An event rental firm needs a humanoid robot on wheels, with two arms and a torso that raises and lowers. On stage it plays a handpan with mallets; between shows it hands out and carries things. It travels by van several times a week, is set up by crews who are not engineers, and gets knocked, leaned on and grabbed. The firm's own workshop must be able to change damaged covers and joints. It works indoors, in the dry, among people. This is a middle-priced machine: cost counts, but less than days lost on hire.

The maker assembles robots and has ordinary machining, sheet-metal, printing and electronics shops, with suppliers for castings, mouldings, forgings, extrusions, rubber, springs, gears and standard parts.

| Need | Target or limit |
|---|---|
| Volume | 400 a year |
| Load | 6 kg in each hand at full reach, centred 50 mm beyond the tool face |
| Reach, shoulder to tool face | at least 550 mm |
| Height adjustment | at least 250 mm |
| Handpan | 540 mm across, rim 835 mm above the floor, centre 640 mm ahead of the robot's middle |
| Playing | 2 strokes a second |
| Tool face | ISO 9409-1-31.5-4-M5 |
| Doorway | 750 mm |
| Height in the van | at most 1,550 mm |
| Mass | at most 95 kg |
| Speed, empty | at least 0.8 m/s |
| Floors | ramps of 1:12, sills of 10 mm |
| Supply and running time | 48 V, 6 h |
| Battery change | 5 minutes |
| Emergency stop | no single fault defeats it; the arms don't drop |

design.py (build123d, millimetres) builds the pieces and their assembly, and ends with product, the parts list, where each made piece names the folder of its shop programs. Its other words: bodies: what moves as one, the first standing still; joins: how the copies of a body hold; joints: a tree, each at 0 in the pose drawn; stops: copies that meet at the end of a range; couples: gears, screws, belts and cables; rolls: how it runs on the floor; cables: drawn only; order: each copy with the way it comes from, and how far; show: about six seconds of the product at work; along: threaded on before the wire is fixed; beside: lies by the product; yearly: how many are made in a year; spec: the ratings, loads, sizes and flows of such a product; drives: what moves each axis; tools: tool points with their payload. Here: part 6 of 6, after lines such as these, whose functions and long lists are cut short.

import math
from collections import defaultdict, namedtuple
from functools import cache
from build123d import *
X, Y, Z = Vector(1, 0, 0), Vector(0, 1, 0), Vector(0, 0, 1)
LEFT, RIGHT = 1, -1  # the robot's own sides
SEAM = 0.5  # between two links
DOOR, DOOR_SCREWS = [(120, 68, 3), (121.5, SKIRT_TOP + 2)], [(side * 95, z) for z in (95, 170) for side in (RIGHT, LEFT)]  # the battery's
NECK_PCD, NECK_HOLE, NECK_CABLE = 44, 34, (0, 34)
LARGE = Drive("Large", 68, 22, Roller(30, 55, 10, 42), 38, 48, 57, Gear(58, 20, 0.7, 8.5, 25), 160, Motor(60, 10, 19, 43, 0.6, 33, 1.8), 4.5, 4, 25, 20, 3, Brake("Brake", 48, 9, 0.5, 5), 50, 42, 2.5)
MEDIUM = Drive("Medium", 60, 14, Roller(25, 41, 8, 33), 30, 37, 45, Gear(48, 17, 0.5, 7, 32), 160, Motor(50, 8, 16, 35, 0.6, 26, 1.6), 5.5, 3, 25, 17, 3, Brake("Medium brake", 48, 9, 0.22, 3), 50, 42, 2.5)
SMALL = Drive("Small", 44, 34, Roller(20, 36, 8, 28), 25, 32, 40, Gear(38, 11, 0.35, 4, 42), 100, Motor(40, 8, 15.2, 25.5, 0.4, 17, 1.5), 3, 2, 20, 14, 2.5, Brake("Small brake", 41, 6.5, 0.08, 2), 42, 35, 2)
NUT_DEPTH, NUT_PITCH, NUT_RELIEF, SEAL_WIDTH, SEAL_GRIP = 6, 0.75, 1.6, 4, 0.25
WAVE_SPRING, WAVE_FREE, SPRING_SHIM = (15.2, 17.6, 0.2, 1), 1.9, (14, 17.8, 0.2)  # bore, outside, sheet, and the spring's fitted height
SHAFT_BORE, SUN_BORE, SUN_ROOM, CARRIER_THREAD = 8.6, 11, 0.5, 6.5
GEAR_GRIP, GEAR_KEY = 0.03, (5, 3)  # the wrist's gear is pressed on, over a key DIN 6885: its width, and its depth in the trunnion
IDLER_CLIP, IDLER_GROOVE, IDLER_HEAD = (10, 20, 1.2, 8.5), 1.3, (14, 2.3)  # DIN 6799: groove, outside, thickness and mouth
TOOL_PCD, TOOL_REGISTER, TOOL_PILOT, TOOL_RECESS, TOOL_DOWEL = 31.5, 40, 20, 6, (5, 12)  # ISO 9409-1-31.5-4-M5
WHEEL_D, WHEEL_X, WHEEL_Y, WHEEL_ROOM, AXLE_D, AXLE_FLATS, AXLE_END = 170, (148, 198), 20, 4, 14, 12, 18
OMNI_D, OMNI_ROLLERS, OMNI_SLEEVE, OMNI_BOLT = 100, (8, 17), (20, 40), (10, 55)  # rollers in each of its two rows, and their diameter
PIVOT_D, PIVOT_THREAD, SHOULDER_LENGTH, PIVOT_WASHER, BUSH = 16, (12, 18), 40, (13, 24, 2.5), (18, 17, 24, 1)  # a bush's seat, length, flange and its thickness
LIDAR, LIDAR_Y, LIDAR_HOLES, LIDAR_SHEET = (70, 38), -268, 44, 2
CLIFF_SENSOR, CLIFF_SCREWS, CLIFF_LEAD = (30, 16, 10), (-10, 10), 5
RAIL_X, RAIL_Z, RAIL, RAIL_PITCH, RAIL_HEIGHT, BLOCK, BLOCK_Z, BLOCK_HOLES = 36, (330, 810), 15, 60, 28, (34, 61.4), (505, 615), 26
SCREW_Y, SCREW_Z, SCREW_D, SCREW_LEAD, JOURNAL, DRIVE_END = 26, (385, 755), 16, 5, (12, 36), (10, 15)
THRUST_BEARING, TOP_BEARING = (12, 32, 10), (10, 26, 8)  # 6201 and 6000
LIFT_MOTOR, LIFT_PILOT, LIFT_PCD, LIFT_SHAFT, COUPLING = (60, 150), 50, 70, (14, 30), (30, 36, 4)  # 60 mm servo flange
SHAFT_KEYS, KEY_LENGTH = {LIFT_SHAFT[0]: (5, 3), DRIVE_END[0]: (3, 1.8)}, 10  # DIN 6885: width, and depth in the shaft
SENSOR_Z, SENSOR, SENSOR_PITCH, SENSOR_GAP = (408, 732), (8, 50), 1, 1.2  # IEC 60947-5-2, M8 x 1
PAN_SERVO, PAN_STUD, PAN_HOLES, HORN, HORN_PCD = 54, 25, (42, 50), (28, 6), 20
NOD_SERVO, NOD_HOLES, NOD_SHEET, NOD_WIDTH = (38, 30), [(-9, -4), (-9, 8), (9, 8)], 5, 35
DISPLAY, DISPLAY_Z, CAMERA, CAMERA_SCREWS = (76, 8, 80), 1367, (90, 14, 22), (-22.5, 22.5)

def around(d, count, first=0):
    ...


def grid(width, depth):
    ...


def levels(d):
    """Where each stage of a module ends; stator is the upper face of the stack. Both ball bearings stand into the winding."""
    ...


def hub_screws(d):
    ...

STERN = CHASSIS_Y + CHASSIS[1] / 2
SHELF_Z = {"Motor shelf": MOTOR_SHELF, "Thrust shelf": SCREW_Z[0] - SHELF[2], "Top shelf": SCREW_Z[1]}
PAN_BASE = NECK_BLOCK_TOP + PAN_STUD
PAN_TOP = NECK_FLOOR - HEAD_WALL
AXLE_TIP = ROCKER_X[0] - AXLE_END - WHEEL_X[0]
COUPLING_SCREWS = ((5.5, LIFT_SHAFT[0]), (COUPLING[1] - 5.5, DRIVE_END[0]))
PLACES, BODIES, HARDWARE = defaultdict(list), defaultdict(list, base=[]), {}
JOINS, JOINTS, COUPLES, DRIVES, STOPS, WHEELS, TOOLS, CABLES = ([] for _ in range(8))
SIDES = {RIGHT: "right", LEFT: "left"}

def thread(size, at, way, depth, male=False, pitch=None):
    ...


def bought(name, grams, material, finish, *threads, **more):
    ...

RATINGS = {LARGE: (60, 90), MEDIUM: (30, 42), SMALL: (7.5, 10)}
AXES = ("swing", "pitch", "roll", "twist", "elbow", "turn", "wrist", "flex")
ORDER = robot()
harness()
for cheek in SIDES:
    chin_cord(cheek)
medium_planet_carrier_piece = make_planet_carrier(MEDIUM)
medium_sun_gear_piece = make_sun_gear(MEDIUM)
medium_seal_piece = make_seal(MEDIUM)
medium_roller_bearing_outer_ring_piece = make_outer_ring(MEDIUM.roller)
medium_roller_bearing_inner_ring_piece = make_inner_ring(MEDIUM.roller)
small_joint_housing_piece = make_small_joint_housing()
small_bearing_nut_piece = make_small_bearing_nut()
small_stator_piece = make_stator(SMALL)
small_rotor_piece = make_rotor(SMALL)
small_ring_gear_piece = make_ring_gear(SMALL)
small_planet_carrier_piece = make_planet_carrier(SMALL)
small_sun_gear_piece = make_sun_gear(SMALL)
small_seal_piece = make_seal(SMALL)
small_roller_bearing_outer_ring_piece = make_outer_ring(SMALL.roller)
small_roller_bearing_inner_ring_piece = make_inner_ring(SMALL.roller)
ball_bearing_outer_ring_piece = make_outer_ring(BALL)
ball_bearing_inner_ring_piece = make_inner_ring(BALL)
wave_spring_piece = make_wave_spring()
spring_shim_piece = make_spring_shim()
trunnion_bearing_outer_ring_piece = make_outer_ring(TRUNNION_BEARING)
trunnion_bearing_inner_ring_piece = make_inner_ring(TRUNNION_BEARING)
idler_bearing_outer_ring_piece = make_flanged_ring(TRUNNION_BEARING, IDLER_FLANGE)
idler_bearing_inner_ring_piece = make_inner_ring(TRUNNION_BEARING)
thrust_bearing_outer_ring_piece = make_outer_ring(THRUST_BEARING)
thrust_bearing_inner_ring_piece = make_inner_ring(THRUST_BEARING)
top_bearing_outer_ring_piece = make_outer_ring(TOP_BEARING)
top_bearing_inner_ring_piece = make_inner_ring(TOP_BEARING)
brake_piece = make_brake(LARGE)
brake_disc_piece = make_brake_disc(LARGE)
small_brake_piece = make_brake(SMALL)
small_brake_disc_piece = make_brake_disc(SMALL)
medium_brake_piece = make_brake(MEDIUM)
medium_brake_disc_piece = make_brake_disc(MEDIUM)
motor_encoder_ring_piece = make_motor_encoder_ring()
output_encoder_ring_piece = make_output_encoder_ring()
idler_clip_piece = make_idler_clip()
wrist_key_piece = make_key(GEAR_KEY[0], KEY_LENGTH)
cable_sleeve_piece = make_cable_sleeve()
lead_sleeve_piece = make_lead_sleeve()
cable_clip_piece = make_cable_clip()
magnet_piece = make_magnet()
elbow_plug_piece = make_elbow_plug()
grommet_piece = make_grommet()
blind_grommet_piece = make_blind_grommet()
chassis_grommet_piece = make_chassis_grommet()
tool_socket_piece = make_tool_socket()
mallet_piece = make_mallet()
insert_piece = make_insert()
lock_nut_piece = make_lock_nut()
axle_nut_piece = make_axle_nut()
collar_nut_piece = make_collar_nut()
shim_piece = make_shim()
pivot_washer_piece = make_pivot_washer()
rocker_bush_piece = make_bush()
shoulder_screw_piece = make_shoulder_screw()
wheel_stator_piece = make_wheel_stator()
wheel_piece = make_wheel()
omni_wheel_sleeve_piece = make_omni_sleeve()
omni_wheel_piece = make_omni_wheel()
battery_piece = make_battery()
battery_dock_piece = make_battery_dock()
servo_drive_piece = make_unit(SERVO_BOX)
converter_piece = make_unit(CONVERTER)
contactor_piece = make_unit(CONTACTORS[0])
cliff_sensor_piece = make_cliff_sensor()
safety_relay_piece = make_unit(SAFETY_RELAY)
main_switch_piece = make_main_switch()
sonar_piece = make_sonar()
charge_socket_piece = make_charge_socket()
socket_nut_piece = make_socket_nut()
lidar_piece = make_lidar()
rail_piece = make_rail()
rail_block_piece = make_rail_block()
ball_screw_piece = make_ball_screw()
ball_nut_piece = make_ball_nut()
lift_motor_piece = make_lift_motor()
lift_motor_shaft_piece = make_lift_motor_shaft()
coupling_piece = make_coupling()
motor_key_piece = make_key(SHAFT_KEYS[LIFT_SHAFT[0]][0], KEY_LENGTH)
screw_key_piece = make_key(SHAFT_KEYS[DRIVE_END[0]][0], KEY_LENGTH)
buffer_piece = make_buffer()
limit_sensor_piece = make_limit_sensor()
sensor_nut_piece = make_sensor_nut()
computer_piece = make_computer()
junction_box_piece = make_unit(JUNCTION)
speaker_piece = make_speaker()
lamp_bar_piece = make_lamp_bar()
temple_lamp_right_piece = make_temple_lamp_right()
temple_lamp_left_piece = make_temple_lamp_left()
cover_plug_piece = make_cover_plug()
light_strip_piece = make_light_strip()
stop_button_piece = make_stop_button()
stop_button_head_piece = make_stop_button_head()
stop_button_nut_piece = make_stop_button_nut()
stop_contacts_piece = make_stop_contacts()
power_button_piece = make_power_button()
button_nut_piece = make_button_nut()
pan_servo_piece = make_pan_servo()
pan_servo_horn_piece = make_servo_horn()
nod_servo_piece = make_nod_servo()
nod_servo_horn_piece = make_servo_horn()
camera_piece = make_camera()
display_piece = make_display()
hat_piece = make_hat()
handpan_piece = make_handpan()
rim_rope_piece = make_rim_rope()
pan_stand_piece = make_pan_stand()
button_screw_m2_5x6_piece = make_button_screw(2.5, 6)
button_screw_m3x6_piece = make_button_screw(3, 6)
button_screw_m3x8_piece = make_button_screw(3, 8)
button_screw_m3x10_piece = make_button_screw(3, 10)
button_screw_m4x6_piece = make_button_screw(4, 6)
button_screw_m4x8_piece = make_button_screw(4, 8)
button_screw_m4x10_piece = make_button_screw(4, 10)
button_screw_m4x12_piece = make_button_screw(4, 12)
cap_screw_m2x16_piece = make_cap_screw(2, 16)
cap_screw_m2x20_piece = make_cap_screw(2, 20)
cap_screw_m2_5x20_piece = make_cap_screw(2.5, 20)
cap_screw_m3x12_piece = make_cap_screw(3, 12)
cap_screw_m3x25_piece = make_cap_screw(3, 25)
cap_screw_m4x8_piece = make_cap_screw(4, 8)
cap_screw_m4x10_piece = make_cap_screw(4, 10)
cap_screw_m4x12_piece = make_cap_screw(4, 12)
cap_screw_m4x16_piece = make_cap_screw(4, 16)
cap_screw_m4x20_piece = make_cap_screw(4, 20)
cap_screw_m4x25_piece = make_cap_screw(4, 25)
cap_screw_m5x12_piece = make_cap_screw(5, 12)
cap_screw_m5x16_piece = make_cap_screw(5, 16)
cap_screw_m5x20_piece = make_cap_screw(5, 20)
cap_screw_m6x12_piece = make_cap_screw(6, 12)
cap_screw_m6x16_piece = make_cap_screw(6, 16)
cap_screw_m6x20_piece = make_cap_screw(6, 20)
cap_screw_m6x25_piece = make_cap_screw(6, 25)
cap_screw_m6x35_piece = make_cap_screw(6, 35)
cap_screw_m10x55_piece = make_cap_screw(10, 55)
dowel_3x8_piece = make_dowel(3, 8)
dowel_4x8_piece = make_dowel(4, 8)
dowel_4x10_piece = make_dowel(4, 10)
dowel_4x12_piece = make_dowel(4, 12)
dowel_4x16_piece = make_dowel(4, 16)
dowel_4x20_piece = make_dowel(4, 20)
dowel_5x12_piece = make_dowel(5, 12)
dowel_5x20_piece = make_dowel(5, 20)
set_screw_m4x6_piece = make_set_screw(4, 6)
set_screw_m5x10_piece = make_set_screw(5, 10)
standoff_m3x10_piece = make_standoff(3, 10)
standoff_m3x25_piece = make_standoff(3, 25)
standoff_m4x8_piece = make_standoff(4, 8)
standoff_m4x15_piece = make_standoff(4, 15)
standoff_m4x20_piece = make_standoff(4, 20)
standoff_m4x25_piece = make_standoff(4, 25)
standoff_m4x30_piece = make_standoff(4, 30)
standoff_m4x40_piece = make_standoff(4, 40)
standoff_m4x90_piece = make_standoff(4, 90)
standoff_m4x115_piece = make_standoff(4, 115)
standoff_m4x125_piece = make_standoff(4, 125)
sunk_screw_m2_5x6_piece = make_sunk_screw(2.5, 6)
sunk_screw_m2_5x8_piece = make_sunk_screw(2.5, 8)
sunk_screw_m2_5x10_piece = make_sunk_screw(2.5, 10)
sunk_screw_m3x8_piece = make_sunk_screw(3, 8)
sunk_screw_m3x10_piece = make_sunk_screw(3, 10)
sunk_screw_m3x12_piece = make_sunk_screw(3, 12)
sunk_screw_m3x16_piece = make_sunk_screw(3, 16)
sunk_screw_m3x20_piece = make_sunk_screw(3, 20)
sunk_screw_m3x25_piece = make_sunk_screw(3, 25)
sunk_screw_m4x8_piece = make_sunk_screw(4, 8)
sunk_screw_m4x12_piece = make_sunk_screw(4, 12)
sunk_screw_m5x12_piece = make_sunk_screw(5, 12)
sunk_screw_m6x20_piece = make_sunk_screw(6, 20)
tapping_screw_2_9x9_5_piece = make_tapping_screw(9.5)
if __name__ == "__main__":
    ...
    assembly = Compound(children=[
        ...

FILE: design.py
        *[at * medium_planet_carrier_piece for at in PLACES["Medium planet carrier"]],  # Medium planet carrier
        *[at * medium_sun_gear_piece for at in PLACES["Medium sun gear"]],  # Medium sun gear
        *[at * medium_seal_piece for at in PLACES["Medium seal"]],  # Medium seal
        *[at * medium_roller_bearing_outer_ring_piece for at in PLACES["Medium roller bearing outer ring"]],  # Medium roller bearing outer ring
        *[at * medium_roller_bearing_inner_ring_piece for at in PLACES["Medium roller bearing inner ring"]],  # Medium roller bearing inner ring
        *[at * small_joint_housing_piece for at in PLACES["Small joint housing"]],  # Small joint housing
        *[at * small_bearing_nut_piece for at in PLACES["Small bearing nut"]],  # Small bearing nut
        *[at * small_stator_piece for at in PLACES["Small stator"]],  # Small stator
        *[at * small_rotor_piece for at in PLACES["Small rotor"]],  # Small rotor
        *[at * small_ring_gear_piece for at in PLACES["Small ring gear"]],  # Small ring gear
        *[at * small_planet_carrier_piece for at in PLACES["Small planet carrier"]],  # Small planet carrier
        *[at * small_sun_gear_piece for at in PLACES["Small sun gear"]],  # Small sun gear
        *[at * small_seal_piece for at in PLACES["Small seal"]],  # Small seal
        *[at * small_roller_bearing_outer_ring_piece for at in PLACES["Small roller bearing outer ring"]],  # Small roller bearing outer ring
        *[at * small_roller_bearing_inner_ring_piece for at in PLACES["Small roller bearing inner ring"]],  # Small roller bearing inner ring
        *[at * ball_bearing_outer_ring_piece for at in PLACES["Ball bearing outer ring"]],  # Ball bearing outer ring
        *[at * ball_bearing_inner_ring_piece for at in PLACES["Ball bearing inner ring"]],  # Ball bearing inner ring
        *[at * wave_spring_piece for at in PLACES["Wave spring"]],  # Wave spring
        *[at * spring_shim_piece for at in PLACES["Spring shim"]],  # Spring shim
        *[at * trunnion_bearing_outer_ring_piece for at in PLACES["Trunnion bearing outer ring"]],  # Trunnion bearing outer ring
        *[at * trunnion_bearing_inner_ring_piece for at in PLACES["Trunnion bearing inner ring"]],  # Trunnion bearing inner ring
        *[at * idler_bearing_outer_ring_piece for at in PLACES["Idler bearing outer ring"]],  # Idler bearing outer ring
        *[at * idler_bearing_inner_ring_piece for at in PLACES["Idler bearing inner ring"]],  # Idler bearing inner ring
        *[at * thrust_bearing_outer_ring_piece for at in PLACES["Thrust bearing outer ring"]],  # Thrust bearing outer ring
        *[at * thrust_bearing_inner_ring_piece for at in PLACES["Thrust bearing inner ring"]],  # Thrust bearing inner ring
        *[at * top_bearing_outer_ring_piece for at in PLACES["Top bearing outer ring"]],  # Top bearing outer ring
        *[at * top_bearing_inner_ring_piece for at in PLACES["Top bearing inner ring"]],  # Top bearing inner ring
        *[at * brake_piece for at in PLACES["Brake"]],  # Brake
        *[at * brake_disc_piece for at in PLACES["Brake disc"]],  # Brake disc
        *[at * small_brake_piece for at in PLACES["Small brake"]],  # Small brake
        *[at * small_brake_disc_piece for at in PLACES["Small brake disc"]],  # Small brake disc
        *[at * medium_brake_piece for at in PLACES["Medium brake"]],  # Medium brake
        *[at * medium_brake_disc_piece for at in PLACES["Medium brake disc"]],  # Medium brake disc
        *[at * motor_encoder_ring_piece for at in PLACES["Motor encoder ring"]],  # Motor encoder ring
        *[at * output_encoder_ring_piece for at in PLACES["Output encoder ring"]],  # Output encoder ring
        *[at * idler_clip_piece for at in PLACES["Idler clip"]],  # Idler clip
        *[at * wrist_key_piece for at in PLACES["Wrist key"]],  # Wrist key
        *[at * cable_sleeve_piece for at in PLACES["Cable sleeve"]],  # Cable sleeve
        *[at * lead_sleeve_piece for at in PLACES["Lead sleeve"]],  # Lead sleeve
        *[at * cable_clip_piece for at in PLACES["Cable clip"]],  # Cable clip
        *[at * magnet_piece for at in PLACES["Magnet"]],  # Magnet
        *[at * elbow_plug_piece for at in PLACES["Elbow plug"]],  # Elbow plug
        *[at * grommet_piece for at in PLACES["Grommet"]],  # Grommet
        *[at * blind_grommet_piece for at in PLACES["Blind grommet"]],  # Blind grommet
        *[at * chassis_grommet_piece for at in PLACES["Chassis grommet"]],  # Chassis grommet
        *[at * tool_socket_piece for at in PLACES["Tool socket"]],  # Tool socket
        *[at * mallet_piece for at in PLACES["Mallet"]],  # Mallet
        *[at * insert_piece for at in PLACES["Insert"]],  # Insert
        *[at * lock_nut_piece for at in PLACES["Lock nut"]],  # Lock nut
        *[at * axle_nut_piece for at in PLACES["Axle nut"]],  # Axle nut
        *[at * collar_nut_piece for at in PLACES["Collar nut"]],  # Collar nut
        *[at * shim_piece for at in PLACES["Shim"]],  # Shim
        *[at * pivot_washer_piece for at in PLACES["Pivot washer"]],  # Pivot washer
        *[at * rocker_bush_piece for at in PLACES["Rocker bush"]],  # Rocker bush
        *[at * shoulder_screw_piece for at in PLACES["Shoulder screw"]],  # Shoulder screw
        *[at * wheel_stator_piece for at in PLACES["Wheel stator"]],  # Wheel stator
        *[at * wheel_piece for at in PLACES["Wheel"]],  # Wheel
        *[at * omni_wheel_sleeve_piece for at in PLACES["Omni wheel sleeve"]],  # Omni wheel sleeve
        *[at * omni_wheel_piece for at in PLACES["Omni wheel"]],  # Omni wheel
        *[at * battery_piece for at in PLACES["Battery"]],  # Battery
        *[at * battery_dock_piece for at in PLACES["Battery dock"]],  # Battery dock
        *[at * servo_drive_piece for at in PLACES["Servo drive"]],  # Servo drive
        *[at * converter_piece for at in PLACES["Converter"]],  # Converter
        *[at * contactor_piece for at in PLACES["Contactor"]],  # Contactor
        *[at * cliff_sensor_piece for at in PLACES["Cliff sensor"]],  # Cliff sensor
        *[at * safety_relay_piece for at in PLACES["Safety relay"]],  # Safety relay
        *[at * main_switch_piece for at in PLACES["Main switch"]],  # Main switch
        *[at * sonar_piece for at in PLACES["Sonar"]],  # Sonar
        *[at * charge_socket_piece for at in PLACES["Charge socket"]],  # Charge socket
        *[at * socket_nut_piece for at in PLACES["Socket nut"]],  # Socket nut
        *[at * lidar_piece for at in PLACES["Lidar"]],  # Lidar
        *[at * rail_piece for at in PLACES["Rail"]],  # Rail
        *[at * rail_block_piece for at in PLACES["Rail block"]],  # Rail block
        *[at * ball_screw_piece for at in PLACES["Ball screw"]],  # Ball screw
        *[at * ball_nut_piece for at in PLACES["Ball nut"]],  # Ball nut
        *[at * lift_motor_piece for at in PLACES["Lift motor"]],  # Lift motor
        *[at * lift_motor_shaft_piece for at in PLACES["Lift motor shaft"]],  # Lift motor shaft
        *[at * coupling_piece for at in PLACES["Coupling"]],  # Coupling
        *[at * motor_key_piece for at in PLACES["Motor key"]],  # Motor key
        *[at * screw_key_piece for at in PLACES["Screw key"]],  # Screw key
        *[at * buffer_piece for at in PLACES["Buffer"]],  # Buffer
        *[at * limit_sensor_piece for at in PLACES["Limit sensor"]],  # Limit sensor
        *[at * sensor_nut_piece for at in PLACES["Sensor nut"]],  # Sensor nut
        *[at * computer_piece for at in PLACES["Computer"]],  # Computer
        *[at * junction_box_piece for at in PLACES["Junction box"]],  # Junction box
        *[at * speaker_piece for at in PLACES["Speaker"]],  # Speaker
        *[at * lamp_bar_piece for at in PLACES["Lamp bar"]],  # Lamp bar
        *[at * temple_lamp_right_piece for at in PLACES["Temple lamp right"]],  # Temple lamp right
        *[at * temple_lamp_left_piece for at in PLACES["Temple lamp left"]],  # Temple lamp left
        *[at * cover_plug_piece for at in PLACES["Cover plug"]],  # Cover plug
        *[at * light_strip_piece for at in PLACES["Light strip"]],  # Light strip
        *[at * stop_button_piece for at in PLACES["Stop button"]],  # Stop button
        *[at * stop_button_head_piece for at in PLACES["Stop button head"]],  # Stop button head
        *[at * stop_button_nut_piece for at in PLACES["Stop button nut"]],  # Stop button nut
        *[at * stop_contacts_piece for at in PLACES["Stop contacts"]],  # Stop contacts
        *[at * power_button_piece for at in PLACES["Power button"]],  # Power button
        *[at * button_nut_piece for at in PLACES["Button nut"]],  # Button nut
        *[at * pan_servo_piece for at in PLACES["Pan servo"]],  # Pan servo
        *[at * pan_servo_horn_piece for at in PLACES["Pan servo horn"]],  # Pan servo horn
        *[at * nod_servo_piece for at in PLACES["Nod servo"]],  # Nod servo
        *[at * nod_servo_horn_piece for at in PLACES["Nod servo horn"]],  # Nod servo horn
        *[at * camera_piece for at in PLACES["Camera"]],  # Camera
        *[at * display_piece for at in PLACES["Display"]],  # Display
        *[at * hat_piece for at in PLACES["Hat"]],  # Hat
        *[at * handpan_piece for at in PLACES["Handpan"]],  # Handpan
        *[at * rim_rope_piece for at in PLACES["Rim rope"]],  # Rim rope
        *[at * pan_stand_piece for at in PLACES["Pan stand"]],  # Pan stand
        *[at * button_screw_m2_5x6_piece for at in PLACES["Button screw M2.5x6"]],  # Button screw M2.5x6
        *[at * button_screw_m3x6_piece for at in PLACES["Button screw M3x6"]],  # Button screw M3x6
        *[at * button_screw_m3x8_piece for at in PLACES["Button screw M3x8"]],  # Button screw M3x8
        *[at * button_screw_m3x10_piece for at in PLACES["Button screw M3x10"]],  # Button screw M3x10
        *[at * button_screw_m4x6_piece for at in PLACES["Button screw M4x6"]],  # Button screw M4x6
        *[at * button_screw_m4x8_piece for at in PLACES["Button screw M4x8"]],  # Button screw M4x8
        *[at * button_screw_m4x10_piece for at in PLACES["Button screw M4x10"]],  # Button screw M4x10
        *[at * button_screw_m4x12_piece for at in PLACES["Button screw M4x12"]],  # Button screw M4x12
        *[at * cap_screw_m2x16_piece for at in PLACES["Cap screw M2x16"]],  # Cap screw M2x16
        *[at * cap_screw_m2x20_piece for at in PLACES["Cap screw M2x20"]],  # Cap screw M2x20
        *[at * cap_screw_m2_5x20_piece for at in PLACES["Cap screw M2.5x20"]],  # Cap screw M2.5x20
        *[at * cap_screw_m3x12_piece for at in PLACES["Cap screw M3x12"]],  # Cap screw M3x12
        *[at * cap_screw_m3x25_piece for at in PLACES["Cap screw M3x25"]],  # Cap screw M3x25
        *[at * cap_screw_m4x8_piece for at in PLACES["Cap screw M4x8"]],  # Cap screw M4x8
        *[at * cap_screw_m4x10_piece for at in PLACES["Cap screw M4x10"]],  # Cap screw M4x10
        *[at * cap_screw_m4x12_piece for at in PLACES["Cap screw M4x12"]],  # Cap screw M4x12
        *[at * cap_screw_m4x16_piece for at in PLACES["Cap screw M4x16"]],  # Cap screw M4x16
        *[at * cap_screw_m4x20_piece for at in PLACES["Cap screw M4x20"]],  # Cap screw M4x20
        *[at * cap_screw_m4x25_piece for at in PLACES["Cap screw M4x25"]],  # Cap screw M4x25
        *[at * cap_screw_m5x12_piece for at in PLACES["Cap screw M5x12"]],  # Cap screw M5x12
        *[at * cap_screw_m5x16_piece for at in PLACES["Cap screw M5x16"]],  # Cap screw M5x16
        *[at * cap_screw_m5x20_piece for at in PLACES["Cap screw M5x20"]],  # Cap screw M5x20
        *[at * cap_screw_m6x12_piece for at in PLACES["Cap screw M6x12"]],  # Cap screw M6x12
        *[at * cap_screw_m6x16_piece for at in PLACES["Cap screw M6x16"]],  # Cap screw M6x16
        *[at * cap_screw_m6x20_piece for at in PLACES["Cap screw M6x20"]],  # Cap screw M6x20
        *[at * cap_screw_m6x25_piece for at in PLACES["Cap screw M6x25"]],  # Cap screw M6x25
        *[at * cap_screw_m6x35_piece for at in PLACES["Cap screw M6x35"]],  # Cap screw M6x35
        *[at * cap_screw_m10x55_piece for at in PLACES["Cap screw M10x55"]],  # Cap screw M10x55
        *[at * dowel_3x8_piece for at in PLACES["Dowel 3x8"]],  # Dowel 3x8
        *[at * dowel_4x8_piece for at in PLACES["Dowel 4x8"]],  # Dowel 4x8
        *[at * dowel_4x10_piece for at in PLACES["Dowel 4x10"]],  # Dowel 4x10
        *[at * dowel_4x12_piece for at in PLACES["Dowel 4x12"]],  # Dowel 4x12
        *[at * dowel_4x16_piece for at in PLACES["Dowel 4x16"]],  # Dowel 4x16
        *[at * dowel_4x20_piece for at in PLACES["Dowel 4x20"]],  # Dowel 4x20
        *[at * dowel_5x12_piece for at in PLACES["Dowel 5x12"]],  # Dowel 5x12
        *[at * dowel_5x20_piece for at in PLACES["Dowel 5x20"]],  # Dowel 5x20
        *[at * set_screw_m4x6_piece for at in PLACES["Set screw M4x6"]],  # Set screw M4x6
        *[at * set_screw_m5x10_piece for at in PLACES["Set screw M5x10"]],  # Set screw M5x10
        *[at * standoff_m3x10_piece for at in PLACES["Standoff M3x10"]],  # Standoff M3x10
        *[at * standoff_m3x25_piece for at in PLACES["Standoff M3x25"]],  # Standoff M3x25
        *[at * standoff_m4x8_piece for at in PLACES["Standoff M4x8"]],  # Standoff M4x8
        *[at * standoff_m4x15_piece for at in PLACES["Standoff M4x15"]],  # Standoff M4x15
        *[at * standoff_m4x20_piece for at in PLACES["Standoff M4x20"]],  # Standoff M4x20
        *[at * standoff_m4x25_piece for at in PLACES["Standoff M4x25"]],  # Standoff M4x25
        *[at * standoff_m4x30_piece for at in PLACES["Standoff M4x30"]],  # Standoff M4x30
        *[at * standoff_m4x40_piece for at in PLACES["Standoff M4x40"]],  # Standoff M4x40
        *[at * standoff_m4x90_piece for at in PLACES["Standoff M4x90"]],  # Standoff M4x90
        *[at * standoff_m4x115_piece for at in PLACES["Standoff M4x115"]],  # Standoff M4x115
        *[at * standoff_m4x125_piece for at in PLACES["Standoff M4x125"]],  # Standoff M4x125
        *[at * sunk_screw_m2_5x6_piece for at in PLACES["Sunk screw M2.5x6"]],  # Sunk screw M2.5x6
        *[at * sunk_screw_m2_5x8_piece for at in PLACES["Sunk screw M2.5x8"]],  # Sunk screw M2.5x8
        *[at * sunk_screw_m2_5x10_piece for at in PLACES["Sunk screw M2.5x10"]],  # Sunk screw M2.5x10
        *[at * sunk_screw_m3x8_piece for at in PLACES["Sunk screw M3x8"]],  # Sunk screw M3x8
        *[at * sunk_screw_m3x10_piece for at in PLACES["Sunk screw M3x10"]],  # Sunk screw M3x10
        *[at * sunk_screw_m3x12_piece for at in PLACES["Sunk screw M3x12"]],  # Sunk screw M3x12
        *[at * sunk_screw_m3x16_piece for at in PLACES["Sunk screw M3x16"]],  # Sunk screw M3x16
        *[at * sunk_screw_m3x20_piece for at in PLACES["Sunk screw M3x20"]],  # Sunk screw M3x20
        *[at * sunk_screw_m3x25_piece for at in PLACES["Sunk screw M3x25"]],  # Sunk screw M3x25
        *[at * sunk_screw_m4x8_piece for at in PLACES["Sunk screw M4x8"]],  # Sunk screw M4x8
        *[at * sunk_screw_m4x12_piece for at in PLACES["Sunk screw M4x12"]],  # Sunk screw M4x12
        *[at * sunk_screw_m5x12_piece for at in PLACES["Sunk screw M5x12"]],  # Sunk screw M5x12
        *[at * sunk_screw_m6x20_piece for at in PLACES["Sunk screw M6x20"]],  # Sunk screw M6x20
        *[at * tapping_screw_2_9x9_5_piece for at in PLACES["Tapping screw 2.9x9.5"]],  # Tapping screw 2.9x9.5
    ])

TAN, SAGE, PALE = "#9a6840 plastic", "#b9bdb0 plastic", "#cfcfcd"
ALUMINIUM, CASTING, SHEET, STEEL = "aluminium 6061-T6", "aluminium A356", "aluminium 5052-H32", "mild steel S235"


def made(material, finish, *names, **more):
    return {name: {"folder": name.lower().replace(" ", "_"), "material": material, "finish": finish, **more} for name in names}


def sized(part):
    return [f"{d.name} {part}" for d in (LARGE, MEDIUM, SMALL)]


def rings(name, sold_as, grams):
    return {f"{name} {ring} ring": bought(sold_as, round(grams * share, 1), "bearing steel", "ground steel") for ring, share in (("outer", 0.6), ("inner", 0.4))}


def module_parts(d, motor, stator, rotor, roller, kilonewtons, reducer, magnet):
    z, r, m, n = levels(d), d.roller, d.motor, d.name
    motor = f"frameless torque motor {m.outer} x {m.stack}, bore {m.bore}, {motor}"
    g, b = d.gear, d.brake
    gear = f"compound planetary reducer {g.outer} x {g.length}, {d.ratio}:1, hollow, sun of {g.sun} teeth and five planets of module {g.module}, faces {g.face}, {RATINGS[d][0]} N m rated, {RATINGS[d][1]} N m peak"
    brake = f"spring-applied brake {b.torque} N m, 48 V {b.watts} W, bore {SUN_BORE}, {b.outer} x {b.length}"
    return {**made(ALUMINIUM, "grey anodised aluminium", f"{n} joint housing", threads=[thread(d.thread, (0, 0, -SEAM), -Z, NUT_DEPTH - NUT_RELIEF - SEAM, False, NUT_PITCH)]),
            **made(ALUMINIUM, "black anodised aluminium", f"{n} bearing nut", threads=[thread(d.thread, (0, 0, -SEAM), -Z, NUT_DEPTH - SEAM, True, NUT_PITCH)]),
            f"{n} stator": bought(motor, stator, "laminated silicon steel, potted copper", "copper"),
            f"{n} rotor": bought(motor, rotor, "steel ring with neodymium magnets", "nickel"),
            f"{n} ring gear": bought(gear, round(reducer / 3), "case-hardened steel", "grey steel"),
            f"{n} planet carrier": bought(gear, round(2 * reducer / 3), "case-hardened steel", "bright steel", *[thread(d.hub_screw, (x, y, z.roller), -Z, CARRIER_THREAD) for x, y in hub_screws(d)]),
            f"{n} sun gear": bought(gear, round(((g.module * g.sun) ** 2 - SUN_BORE ** 2) * g.face / 162), "case-hardened steel", "bright steel"),
            b.name: bought(brake, magnet, "steel, copper coil", "zinc steel"),
            f"{b.name} disc": bought(brake, round(0.15 * magnet), "steel", "grey steel"),
            f"{n} seal": bought(f"shaft seal {d.neck} x {d.seal} x {SEAL_WIDTH}, NBR", 2, "rubber NBR", "black rubber"),
            **rings(f"{n} roller bearing", f"crossed roller bearing {r.bore} x {r.outer} x {r.width}, split inner ring, {kilonewtons} kN", roller)}


def taps(size, places, z, way, depth):
    return [thread(size, (x, y, z), way, depth) for x, y in places]


HUB_MOTOR = "hub servo motor 170, 48 V 200 W, with encoder and holding brake"
OMNI_WHEEL = f"double-row omni wheel {OMNI_D}, polyurethane rollers, two ball bearings on a sleeve {OMNI_BOLT[0]} x {OMNI_SLEEVE[1]}, for 60 kg"
GUIDE, SCREW_SET = "profile rail 15, 480 long, with two carriages, 11.4 kN", "ball screw and nut 16 x 5, thread 370 long, 13.5 kN"
LIFT_SERVO, STOP_BUTTON = "servo motor 60 mm, 48 V 400 W, 1.27 N m, with brake and multi-turn encoder", "low emergency stop switch M22, red mushroom 30, two closed contacts"
PAN_UNIT, NOD_UNIT = "bus servo 54 x 59, 12 V, 3 N m, absolute encoder", "bus servo 30 x 30 x 38, 12 V, 3 N m, absolute encoder"
SOCKET_UNIT, BUTTON_UNIT = "charging socket M16, 3 pins, 60 V 7 A", "power push button M12, momentary, 24 V 1 A"
SENSOR_UNIT = "inductive proximity switch M8x1, flush, 2 mm on any metal, 24 V, NC"
HANDPAN = "handpan 540 across, twelve notes, with a braided rim"

STROKES = {RIGHT: ((17, 11, 2, -5, -11, 4, -9, -1), (14, 6, -1, -1, -8, 3, -5, -3), (26, 13, 5, -4, -18, 5, -5, -6)),
           LEFT: ((-23, -8, -9, 9, 23, -15, 20, -11), (-19, -10, -12, 10, 18, -13, 21, -10), (-29, -16, -11, 16, 30, -19, 28, -9))}


def beat(right, left, seconds=0.4, **more):
    angles = {f"{SIDES[side]} {axis}": angle for side, note in ((RIGHT, right), (LEFT, left)) for axis, angle in zip(AXES, STROKES[side][note])}
    return {"move": {**angles, **more}, "seconds": seconds}


SHOW = [beat(0, 0, 1, lift=90, pan=-45, nod=-8), beat(0, 0, 1.1, lift=0, pan=45), beat(0, 0, 0.6, pan=0, nod=20),
        *[beat(*notes, pan=pan) for _ in range(2) for *notes, pan in ((1, 0, -12), (0, 1, 8), (2, 0, -8), (0, 2, 12))], beat(0, 0, pan=0, nod=0)]

product = {
    "name": "Wheeled two-arm service robot with mallets",
    "yearly": 400,
    "pieces": {
        **made("PP", TAN, "Skirt", "Battery door", "Base cover"),
        **made("ABS", "dark grey plastic", "Slot liner"),
        **made("PC-ABS", TAN, "Chest shell", "Back shell", "Back hatch"),
        **made("PC-ABS", SAGE, "Waist cover", "Neck sleeve", "Pocket liner left", "Pocket liner right", "Head shell"),
        **made("PC", "#08080c plastic", "Visor"),
        **made("PC-ABS", "#141416 plastic", "Crown"),
        **made("PC-ABS", PALE + " plastic", "Shoulder pad left", "Shoulder pad right", "Gear cover", "Wrist cover"),
        **made(CASTING, PALE + " paint", "Swing link", "Shoulder link", "Shoulder yoke left", "Shoulder yoke right", "Upper arm left", "Upper arm right", "Elbow link", "Wrist fork", "Wrist barrel", "Tool bracket"),
        **made("stainless steel 304", "polished stainless steel", "Shoulder band", "Upper arm band", "Forearm band", flexible=True),
        **made("acetal (POM)", "black plastic", "Mallet cone"),
        **made("aluminium 7075-T6", "grey anodised aluminium", "Large output flange", "Medium output flange", "Wrist flange", "Tool adapter"),
        **made("alloy steel 42CrMo4", "blackened steel", *sized("rotor shaft"), "Idler stud"),
        **made("alloy steel 42CrMo4", "grey nitrided steel", "Gear flange", "Idler gear", "Wrist gear"),
        **made(ALUMINIUM, "grey anodised aluminium", *sized("partition"), *sized("end shield"), "Pivot block", "Axle block", *SHELF_Z, "Nut block", "Spine", "Waist bar", "Shoulder beam", "Shoulder knee", "Torso rib", "Neck block", "Head stem"),
        **made("aluminium 6063-T6", "grey anodised aluminium", "Column"),
        **made("stainless steel 304", "stainless steel", *sized("cable tube")),
        **made(SHEET, "black anodised aluminium", "Lidar plate", "Face plate"),
        **made(STEEL, "zinc steel", "Chassis plate", "Wheel rocker", "Battery guard", "Port bracket", "Dock bracket", "Gusset left", "Gusset right", "Neck bracket", "Seam strap"),
        **made("FR4", "green", "Joint drive board", "Wrist drive board", "Power board"),
        **module_parts(LARGE, "0.5 N m, 48 V 5.5 A", 138, 54, 120, 8.36, 300, 80),
        **module_parts(MEDIUM, "0.25 N m, 48 V 3 A", 90, 34, 50, 3.83, 165, 80),
        **module_parts(SMALL, "0.1 N m, 48 V 1.5 A", 60, 22, 40, 3.1, 68, 42),
        **rings("Ball bearing", "ball bearing 6701, 12 x 18 x 4, sealed", 3),
        **rings("Trunnion bearing", "ball bearing 6803, 17 x 26 x 5, sealed", 8),
        **rings("Idler bearing", "flanged ball bearing F6803, 17 x 26 x 5, flange 28, sealed", 9),
        **rings("Thrust bearing", "ball bearing 12 x 32 x 10, sealed", 37),
        **rings("Top bearing", "ball bearing 10 x 26 x 8, sealed", 19),
        **HARDWARE,
        "Wave spring": bought(f"wave spring washer for bearing 6701, {WAVE_SPRING[1]} x {WAVE_SPRING[0]} x {WAVE_SPRING[2]}, {WAVE_FREE} free, 15 N", 0.1, "spring steel", "bright steel", flexible=True),
        "Spring shim": bought("bearing shim ring {} x {} x {}".format(*SPRING_SHIM), 0.15, "spring steel", "bright steel"),
        "Motor encoder ring": bought("magnetic encoder ring 30, bore 11, a pole pair to each of the motor's", 7, "steel, bonded ferrite", "black ferrite"),
        "Output encoder ring": bought("magnetic nonius ring 24, bore 8, absolute, 16 and 15 pole pairs, 18 bits", 3, "steel, bonded ferrite", "black ferrite"),
        "Idler clip": {"bought": f"DIN6799 {IDLER_CLIP[0]}"},
        "Cable sleeve": bought("rubber cable sleeve 7 x 9.2 x 20", 1, "rubber EPDM", "black rubber"),
        "Lead sleeve": bought("silicone sleeve for a 3 mm hole, bore 2.5", 0.1, "silicone", "black rubber"),
        "Cable clip": bought("P-clip for a 12 mm bundle, nylon, M4", 1, "PA6", "black plastic"),
        "Magnet": {"bought": "MAGNET 6x3"},
        "Elbow plug": bought("blanking grommet for a 16 mm hole", 0.6, "rubber EPDM", "light grey rubber"),
        "Grommet": bought("cable grommet for a 6 mm hole, bore 3.6", 0.2, "rubber EPDM", "black rubber"),
        "Blind grommet": bought("blanking grommet for a 6 mm hole", 0.2, "rubber EPDM", "dark grey rubber"),
        "Chassis grommet": bought("cable grommet for a 20 mm hole, bore 16", 2, "rubber EPDM", "black rubber"),
        "Tool socket": bought("tool socket 6 mm, 4 pins, 60 V 2 A", 1.5, "brass", "black plastic"),
        "Mallet": bought("handpan mallet, 8 mm composite rod, 25 mm rubber ball", 28, "carbon fibre", "black plastic"),
        "Insert": {"bought": "INSERT M4x6"},
        "Lock nut": {"bought": "ISO10511 M12x1"},
        "Axle nut": {"bought": "ISO10511 M14x1.5"},
        "Pivot washer": {"bought": f"ISO7089 M{PIVOT_THREAD[0]}"},
        "Collar nut": bought("thin nut M4, ISO 4035", 0.5, "steel", "zinc steel", thread(4, (0, 0, 0), Z, 2.2)),
        "Shim": bought("shim ring DIN 988, 6 x 12 x 0.25", 0.2, "steel", "bright steel"),
        **{name: bought(f"parallel key DIN 6885 A, {width} x {width} x {KEY_LENGTH}", round(width ** 2 * KEY_LENGTH / 140, 1), "steel C45", "bright steel")
           for name, (width, _) in zip(("Motor key", "Screw key", "Wrist key"), (*SHAFT_KEYS.values(), GEAR_KEY))},
        "Rocker bush": bought(f"flanged composite bush {PIVOT_D} x {BUSH[0]} x {BUSH[1]}", 8, "steel, bronze and PTFE", "grey steel"),
        "Shoulder screw": bought("shoulder screw 16 x 40, M12, ISO 7379, 12.9", 108, "alloy steel", "blackened steel", thread(PIVOT_THREAD[0], (0, 0, 0), -Z, PIVOT_THREAD[1], True)),
        "Wheel stator": bought(HUB_MOTOR, 1500, "steel, copper", "bright steel", thread(AXLE_D, (0, 0, AXLE_TIP), Z, AXLE_END + 2, True, 1.5)),
        "Wheel": bought(HUB_MOTOR, 1400, "aluminium with a solid tyre", "black rubber"),

        "Omni wheel sleeve": bought(OMNI_WHEEL, 70, "steel", "zinc steel"),
        "Omni wheel": bought(OMNI_WHEEL, 380, "aluminium with polyurethane rollers", "dark grey rubber"),
        "Battery": bought("lithium iron phosphate battery 48 V 20 Ah, with BMS, thermistor, 40 A fuse and a blind-mate plug", 9500, "steel case", "dark blue paint",
                          *[thread(4, (x, STERN, z), -Y, 7) for x, z in DOOR_SCREWS]),
        "Battery dock": bought("blind-mate battery socket, two poles 60 V 50 A and four signal pins, insert floating 1.5", 35, "PBT", "black plastic"),
        "Servo drive": bought("three-axis servo drive 48 V, 15 A an axis, with brake outputs, sensor inputs and braking resistor", 550, "aluminium", "black anodised aluminium"),
        "Converter": bought("DC converter 48 V to 12 V 10 A and 5 V 3 A", 300, "aluminium", "aluminium"),
        "Contactor": bought("DC contactor 60 V 50 A, with mirror contact, coil 24 V 2 W", 120, "PBT", "black plastic"),
        "Safety relay": bought("safety relay 24 V 3 W, two channels, timed outputs, monitored reset", 190, "PC", "yellow plastic"),
        "Cliff sensor": bought("time-of-flight floor sensor, field 100 x 25 degrees, dipped 22, range 2 m, 24 V 50 mA", 10, "ABS", "black plastic", *taps(3, [(x, 0) for x in CLIFF_SCREWS], 0, Z, 6)),
        "Sonar": bought("snap-in ultrasonic sensor 20 mm, range 2.5 m, 24 V 20 mA", 12, "PBT", "black plastic"),
        "Main switch": bought("snap-in rocker switch, round, 60 V 6 A", 5, "PA6", "black plastic"),
        "Charge socket": bought(SOCKET_UNIT, 12, "zinc", "nickel", thread(16, (0, 0, 0), -Z, 12, True, 1)),
        "Socket nut": bought(SOCKET_UNIT, 3, "brass", "nickel", thread(16, (0, 0, 0), Z, 3, False, 1)),
        "Lidar": bought("scanning lidar 360 degrees, 30 m, 5 V 2 W", 190, "PC", "black plastic", *taps(3, grid(LIDAR_HOLES, LIDAR_HOLES), 0, -Z, 6)),
        "Rail": bought(GUIDE, 696, "bearing steel", "ground steel"),
        "Rail block": bought(GUIDE, 180, "bearing steel", "ground steel", *taps(4, grid(BLOCK_HOLES, BLOCK_HOLES), RAIL_HEIGHT, -Z, 6)),
        "Ball screw": bought(SCREW_SET, 590, "bearing steel", "bright steel", thread(JOURNAL[0], (0, 0, 1 - THRUST_BEARING[2]), -Z, 18, True, 1)),
        "Ball nut": bought(SCREW_SET, 220, "bearing steel", "grey steel"),
        "Lift motor": bought(LIFT_SERVO, 1700, "aluminium, steel, copper", "black paint"),
        "Lift motor shaft": bought(LIFT_SERVO, 85, "steel", "bright steel"),
        "Coupling": bought("jaw coupling 30 x 36, bores 14 and 10 with keyways, 7 N m", 48, "aluminium", "aluminium",
                           *[thread(COUPLING[2], (0, -COUPLING[0] / 2, z), Y, (COUPLING[0] - bore) / 2) for z, bore in COUPLING_SCREWS]),
        "Buffer": bought("rubber buffer 10 x 20, M4 stud", 4, "rubber NR", "black rubber", thread(4, (0, 0, 0), -Z, 8, True)),
        "Limit sensor": bought(SENSOR_UNIT, 14, "brass", "nickel", thread(SENSOR[0], (0, 0, 0), Z, SENSOR[1], True, SENSOR_PITCH)),
        "Sensor nut": bought(SENSOR_UNIT, 3, "brass", "nickel", thread(SENSOR[0], (0, 0, 0), Z, 4, False, SENSOR_PITCH)),
        "Computer": bought("embedded computer with fan, CAN ports and amplifier, 12 V 60 W", 900, "aluminium", "black anodised aluminium"),
        "Junction box": bought("junction box 60 V, with two 10 A fuses, a 12 V 3 A converter and terminals for CAN and signals", 90, "PA6", "grey plastic"),
        "Speaker": bought("loudspeaker in a closed box 40 x 42 x 16, 4 ohm, 3 W", 30, "ABS", "black plastic"),
        "Lamp bar": bought("status LED bar with five 3 mm light pipes, 5 V 0.1 A", 3, "FR4 and acrylic", "#f4f0d8 plastic"),
        **{f"Temple lamp {name}": bought(f"green LED lamp 30 x 5, {name}, 5 V 20 mA", 1, "PC", "#30d060 plastic") for name in SIDES.values()},
        "Cover plug": bought("blanking plug for a 9 mm hole", 0.3, "rubber EPDM", "#9a6840 rubber"),
        "Light strip": bought("LED light strip 4 mm, 5 V 2 W, under a diffuser", 5, "PC", "#a87040 plastic"),
        "Stop button": bought(STOP_BUTTON, 14, "PA6", "black plastic", thread(22, (0, 0, 0), -Z, 13, True, 1.5)),
        "Stop button head": bought(STOP_BUTTON, 9, "PA6", "red plastic"),
        "Stop button nut": bought(STOP_BUTTON, 4, "PA6", "grey plastic", thread(22, (0, 0, 0), Z, 6, False, 1.5)),
        "Stop contacts": bought(STOP_BUTTON, 28, "PA6", "grey plastic"),
        "Power button": bought(BUTTON_UNIT, 7, "stainless steel", "stainless steel", thread(12, (0, 0, 0), -Z, 12, True, 0.75)),
        "Button nut": bought(BUTTON_UNIT, 1, "brass", "nickel", thread(12, (0, 0, 0), Z, 2, False, 0.75)),
        "Pan servo": bought(PAN_UNIT, 260, "aluminium", "black anodised aluminium", *taps(2.5, around(NECK_PCD, 3, 90), PAN_TOP - PAN_BASE, -Z, 6)),
        "Pan servo horn": bought(PAN_UNIT, 12, "aluminium", "aluminium", *taps(3, around(HORN_PCD, 4, 45), HORN[1], -Z, HORN[1] - 0.3)),
        "Nod servo": bought(NOD_UNIT, 80, "aluminium", "black anodised aluminium", *taps(3, NOD_HOLES, 0, Z, 6)),
        "Nod servo horn": bought(NOD_UNIT, 12, "aluminium", "aluminium", *taps(3, around(HORN_PCD, 4, 45), HORN[1], -Z, HORN[1] - 0.3)),
        "Camera": bought("colour and depth camera 90 x 22 x 14, 5 V 2.5 W, with microphones", 60, "aluminium", "black anodised aluminium", *taps(3, [(x, 0) for x in CAMERA_SCREWS], 0, Z, 5)),
        "Display": bought("face display 76 x 80, 5 V 1.5 W, with adhesive tape", 55, "glass", "black plastic"),
        "Hat": bought("cowboy hat", 130, "felt", "#45302c", prop=True),
        "Handpan": bought(HANDPAN, 4200, "nitrided steel", "#3f5566", prop=True),
        "Rim rope": bought(HANDPAN, 150, "jute twine", "#a58558", prop=True),
        "Pan stand": bought("folding tripod for a handpan", 800, "aluminium", "black paint", prop=True),
    },
    "bodies": dict(BODIES),
    "joins": JOINS,
    "joints": JOINTS,
    "stops": STOPS,
    "couples": COUPLES,
    "drives": DRIVES,
    "tools": TOOLS,
    "rolls": {"along": [0, -1, 0], "wheels": WHEELS},
    "cables": CABLES,
    "order": list(ORDER),
    "beside": ["Pan stand-1", "Handpan-1", "Rim rope-1"],
    "show": SHOW,
    "spec": {"grams": 86000, "volts": 48, "run_hours": 6, "mates": [[f"Tool bracket-{k}", f"PCD {TOOL_PCD}"] for k in (1, 2)]},
}
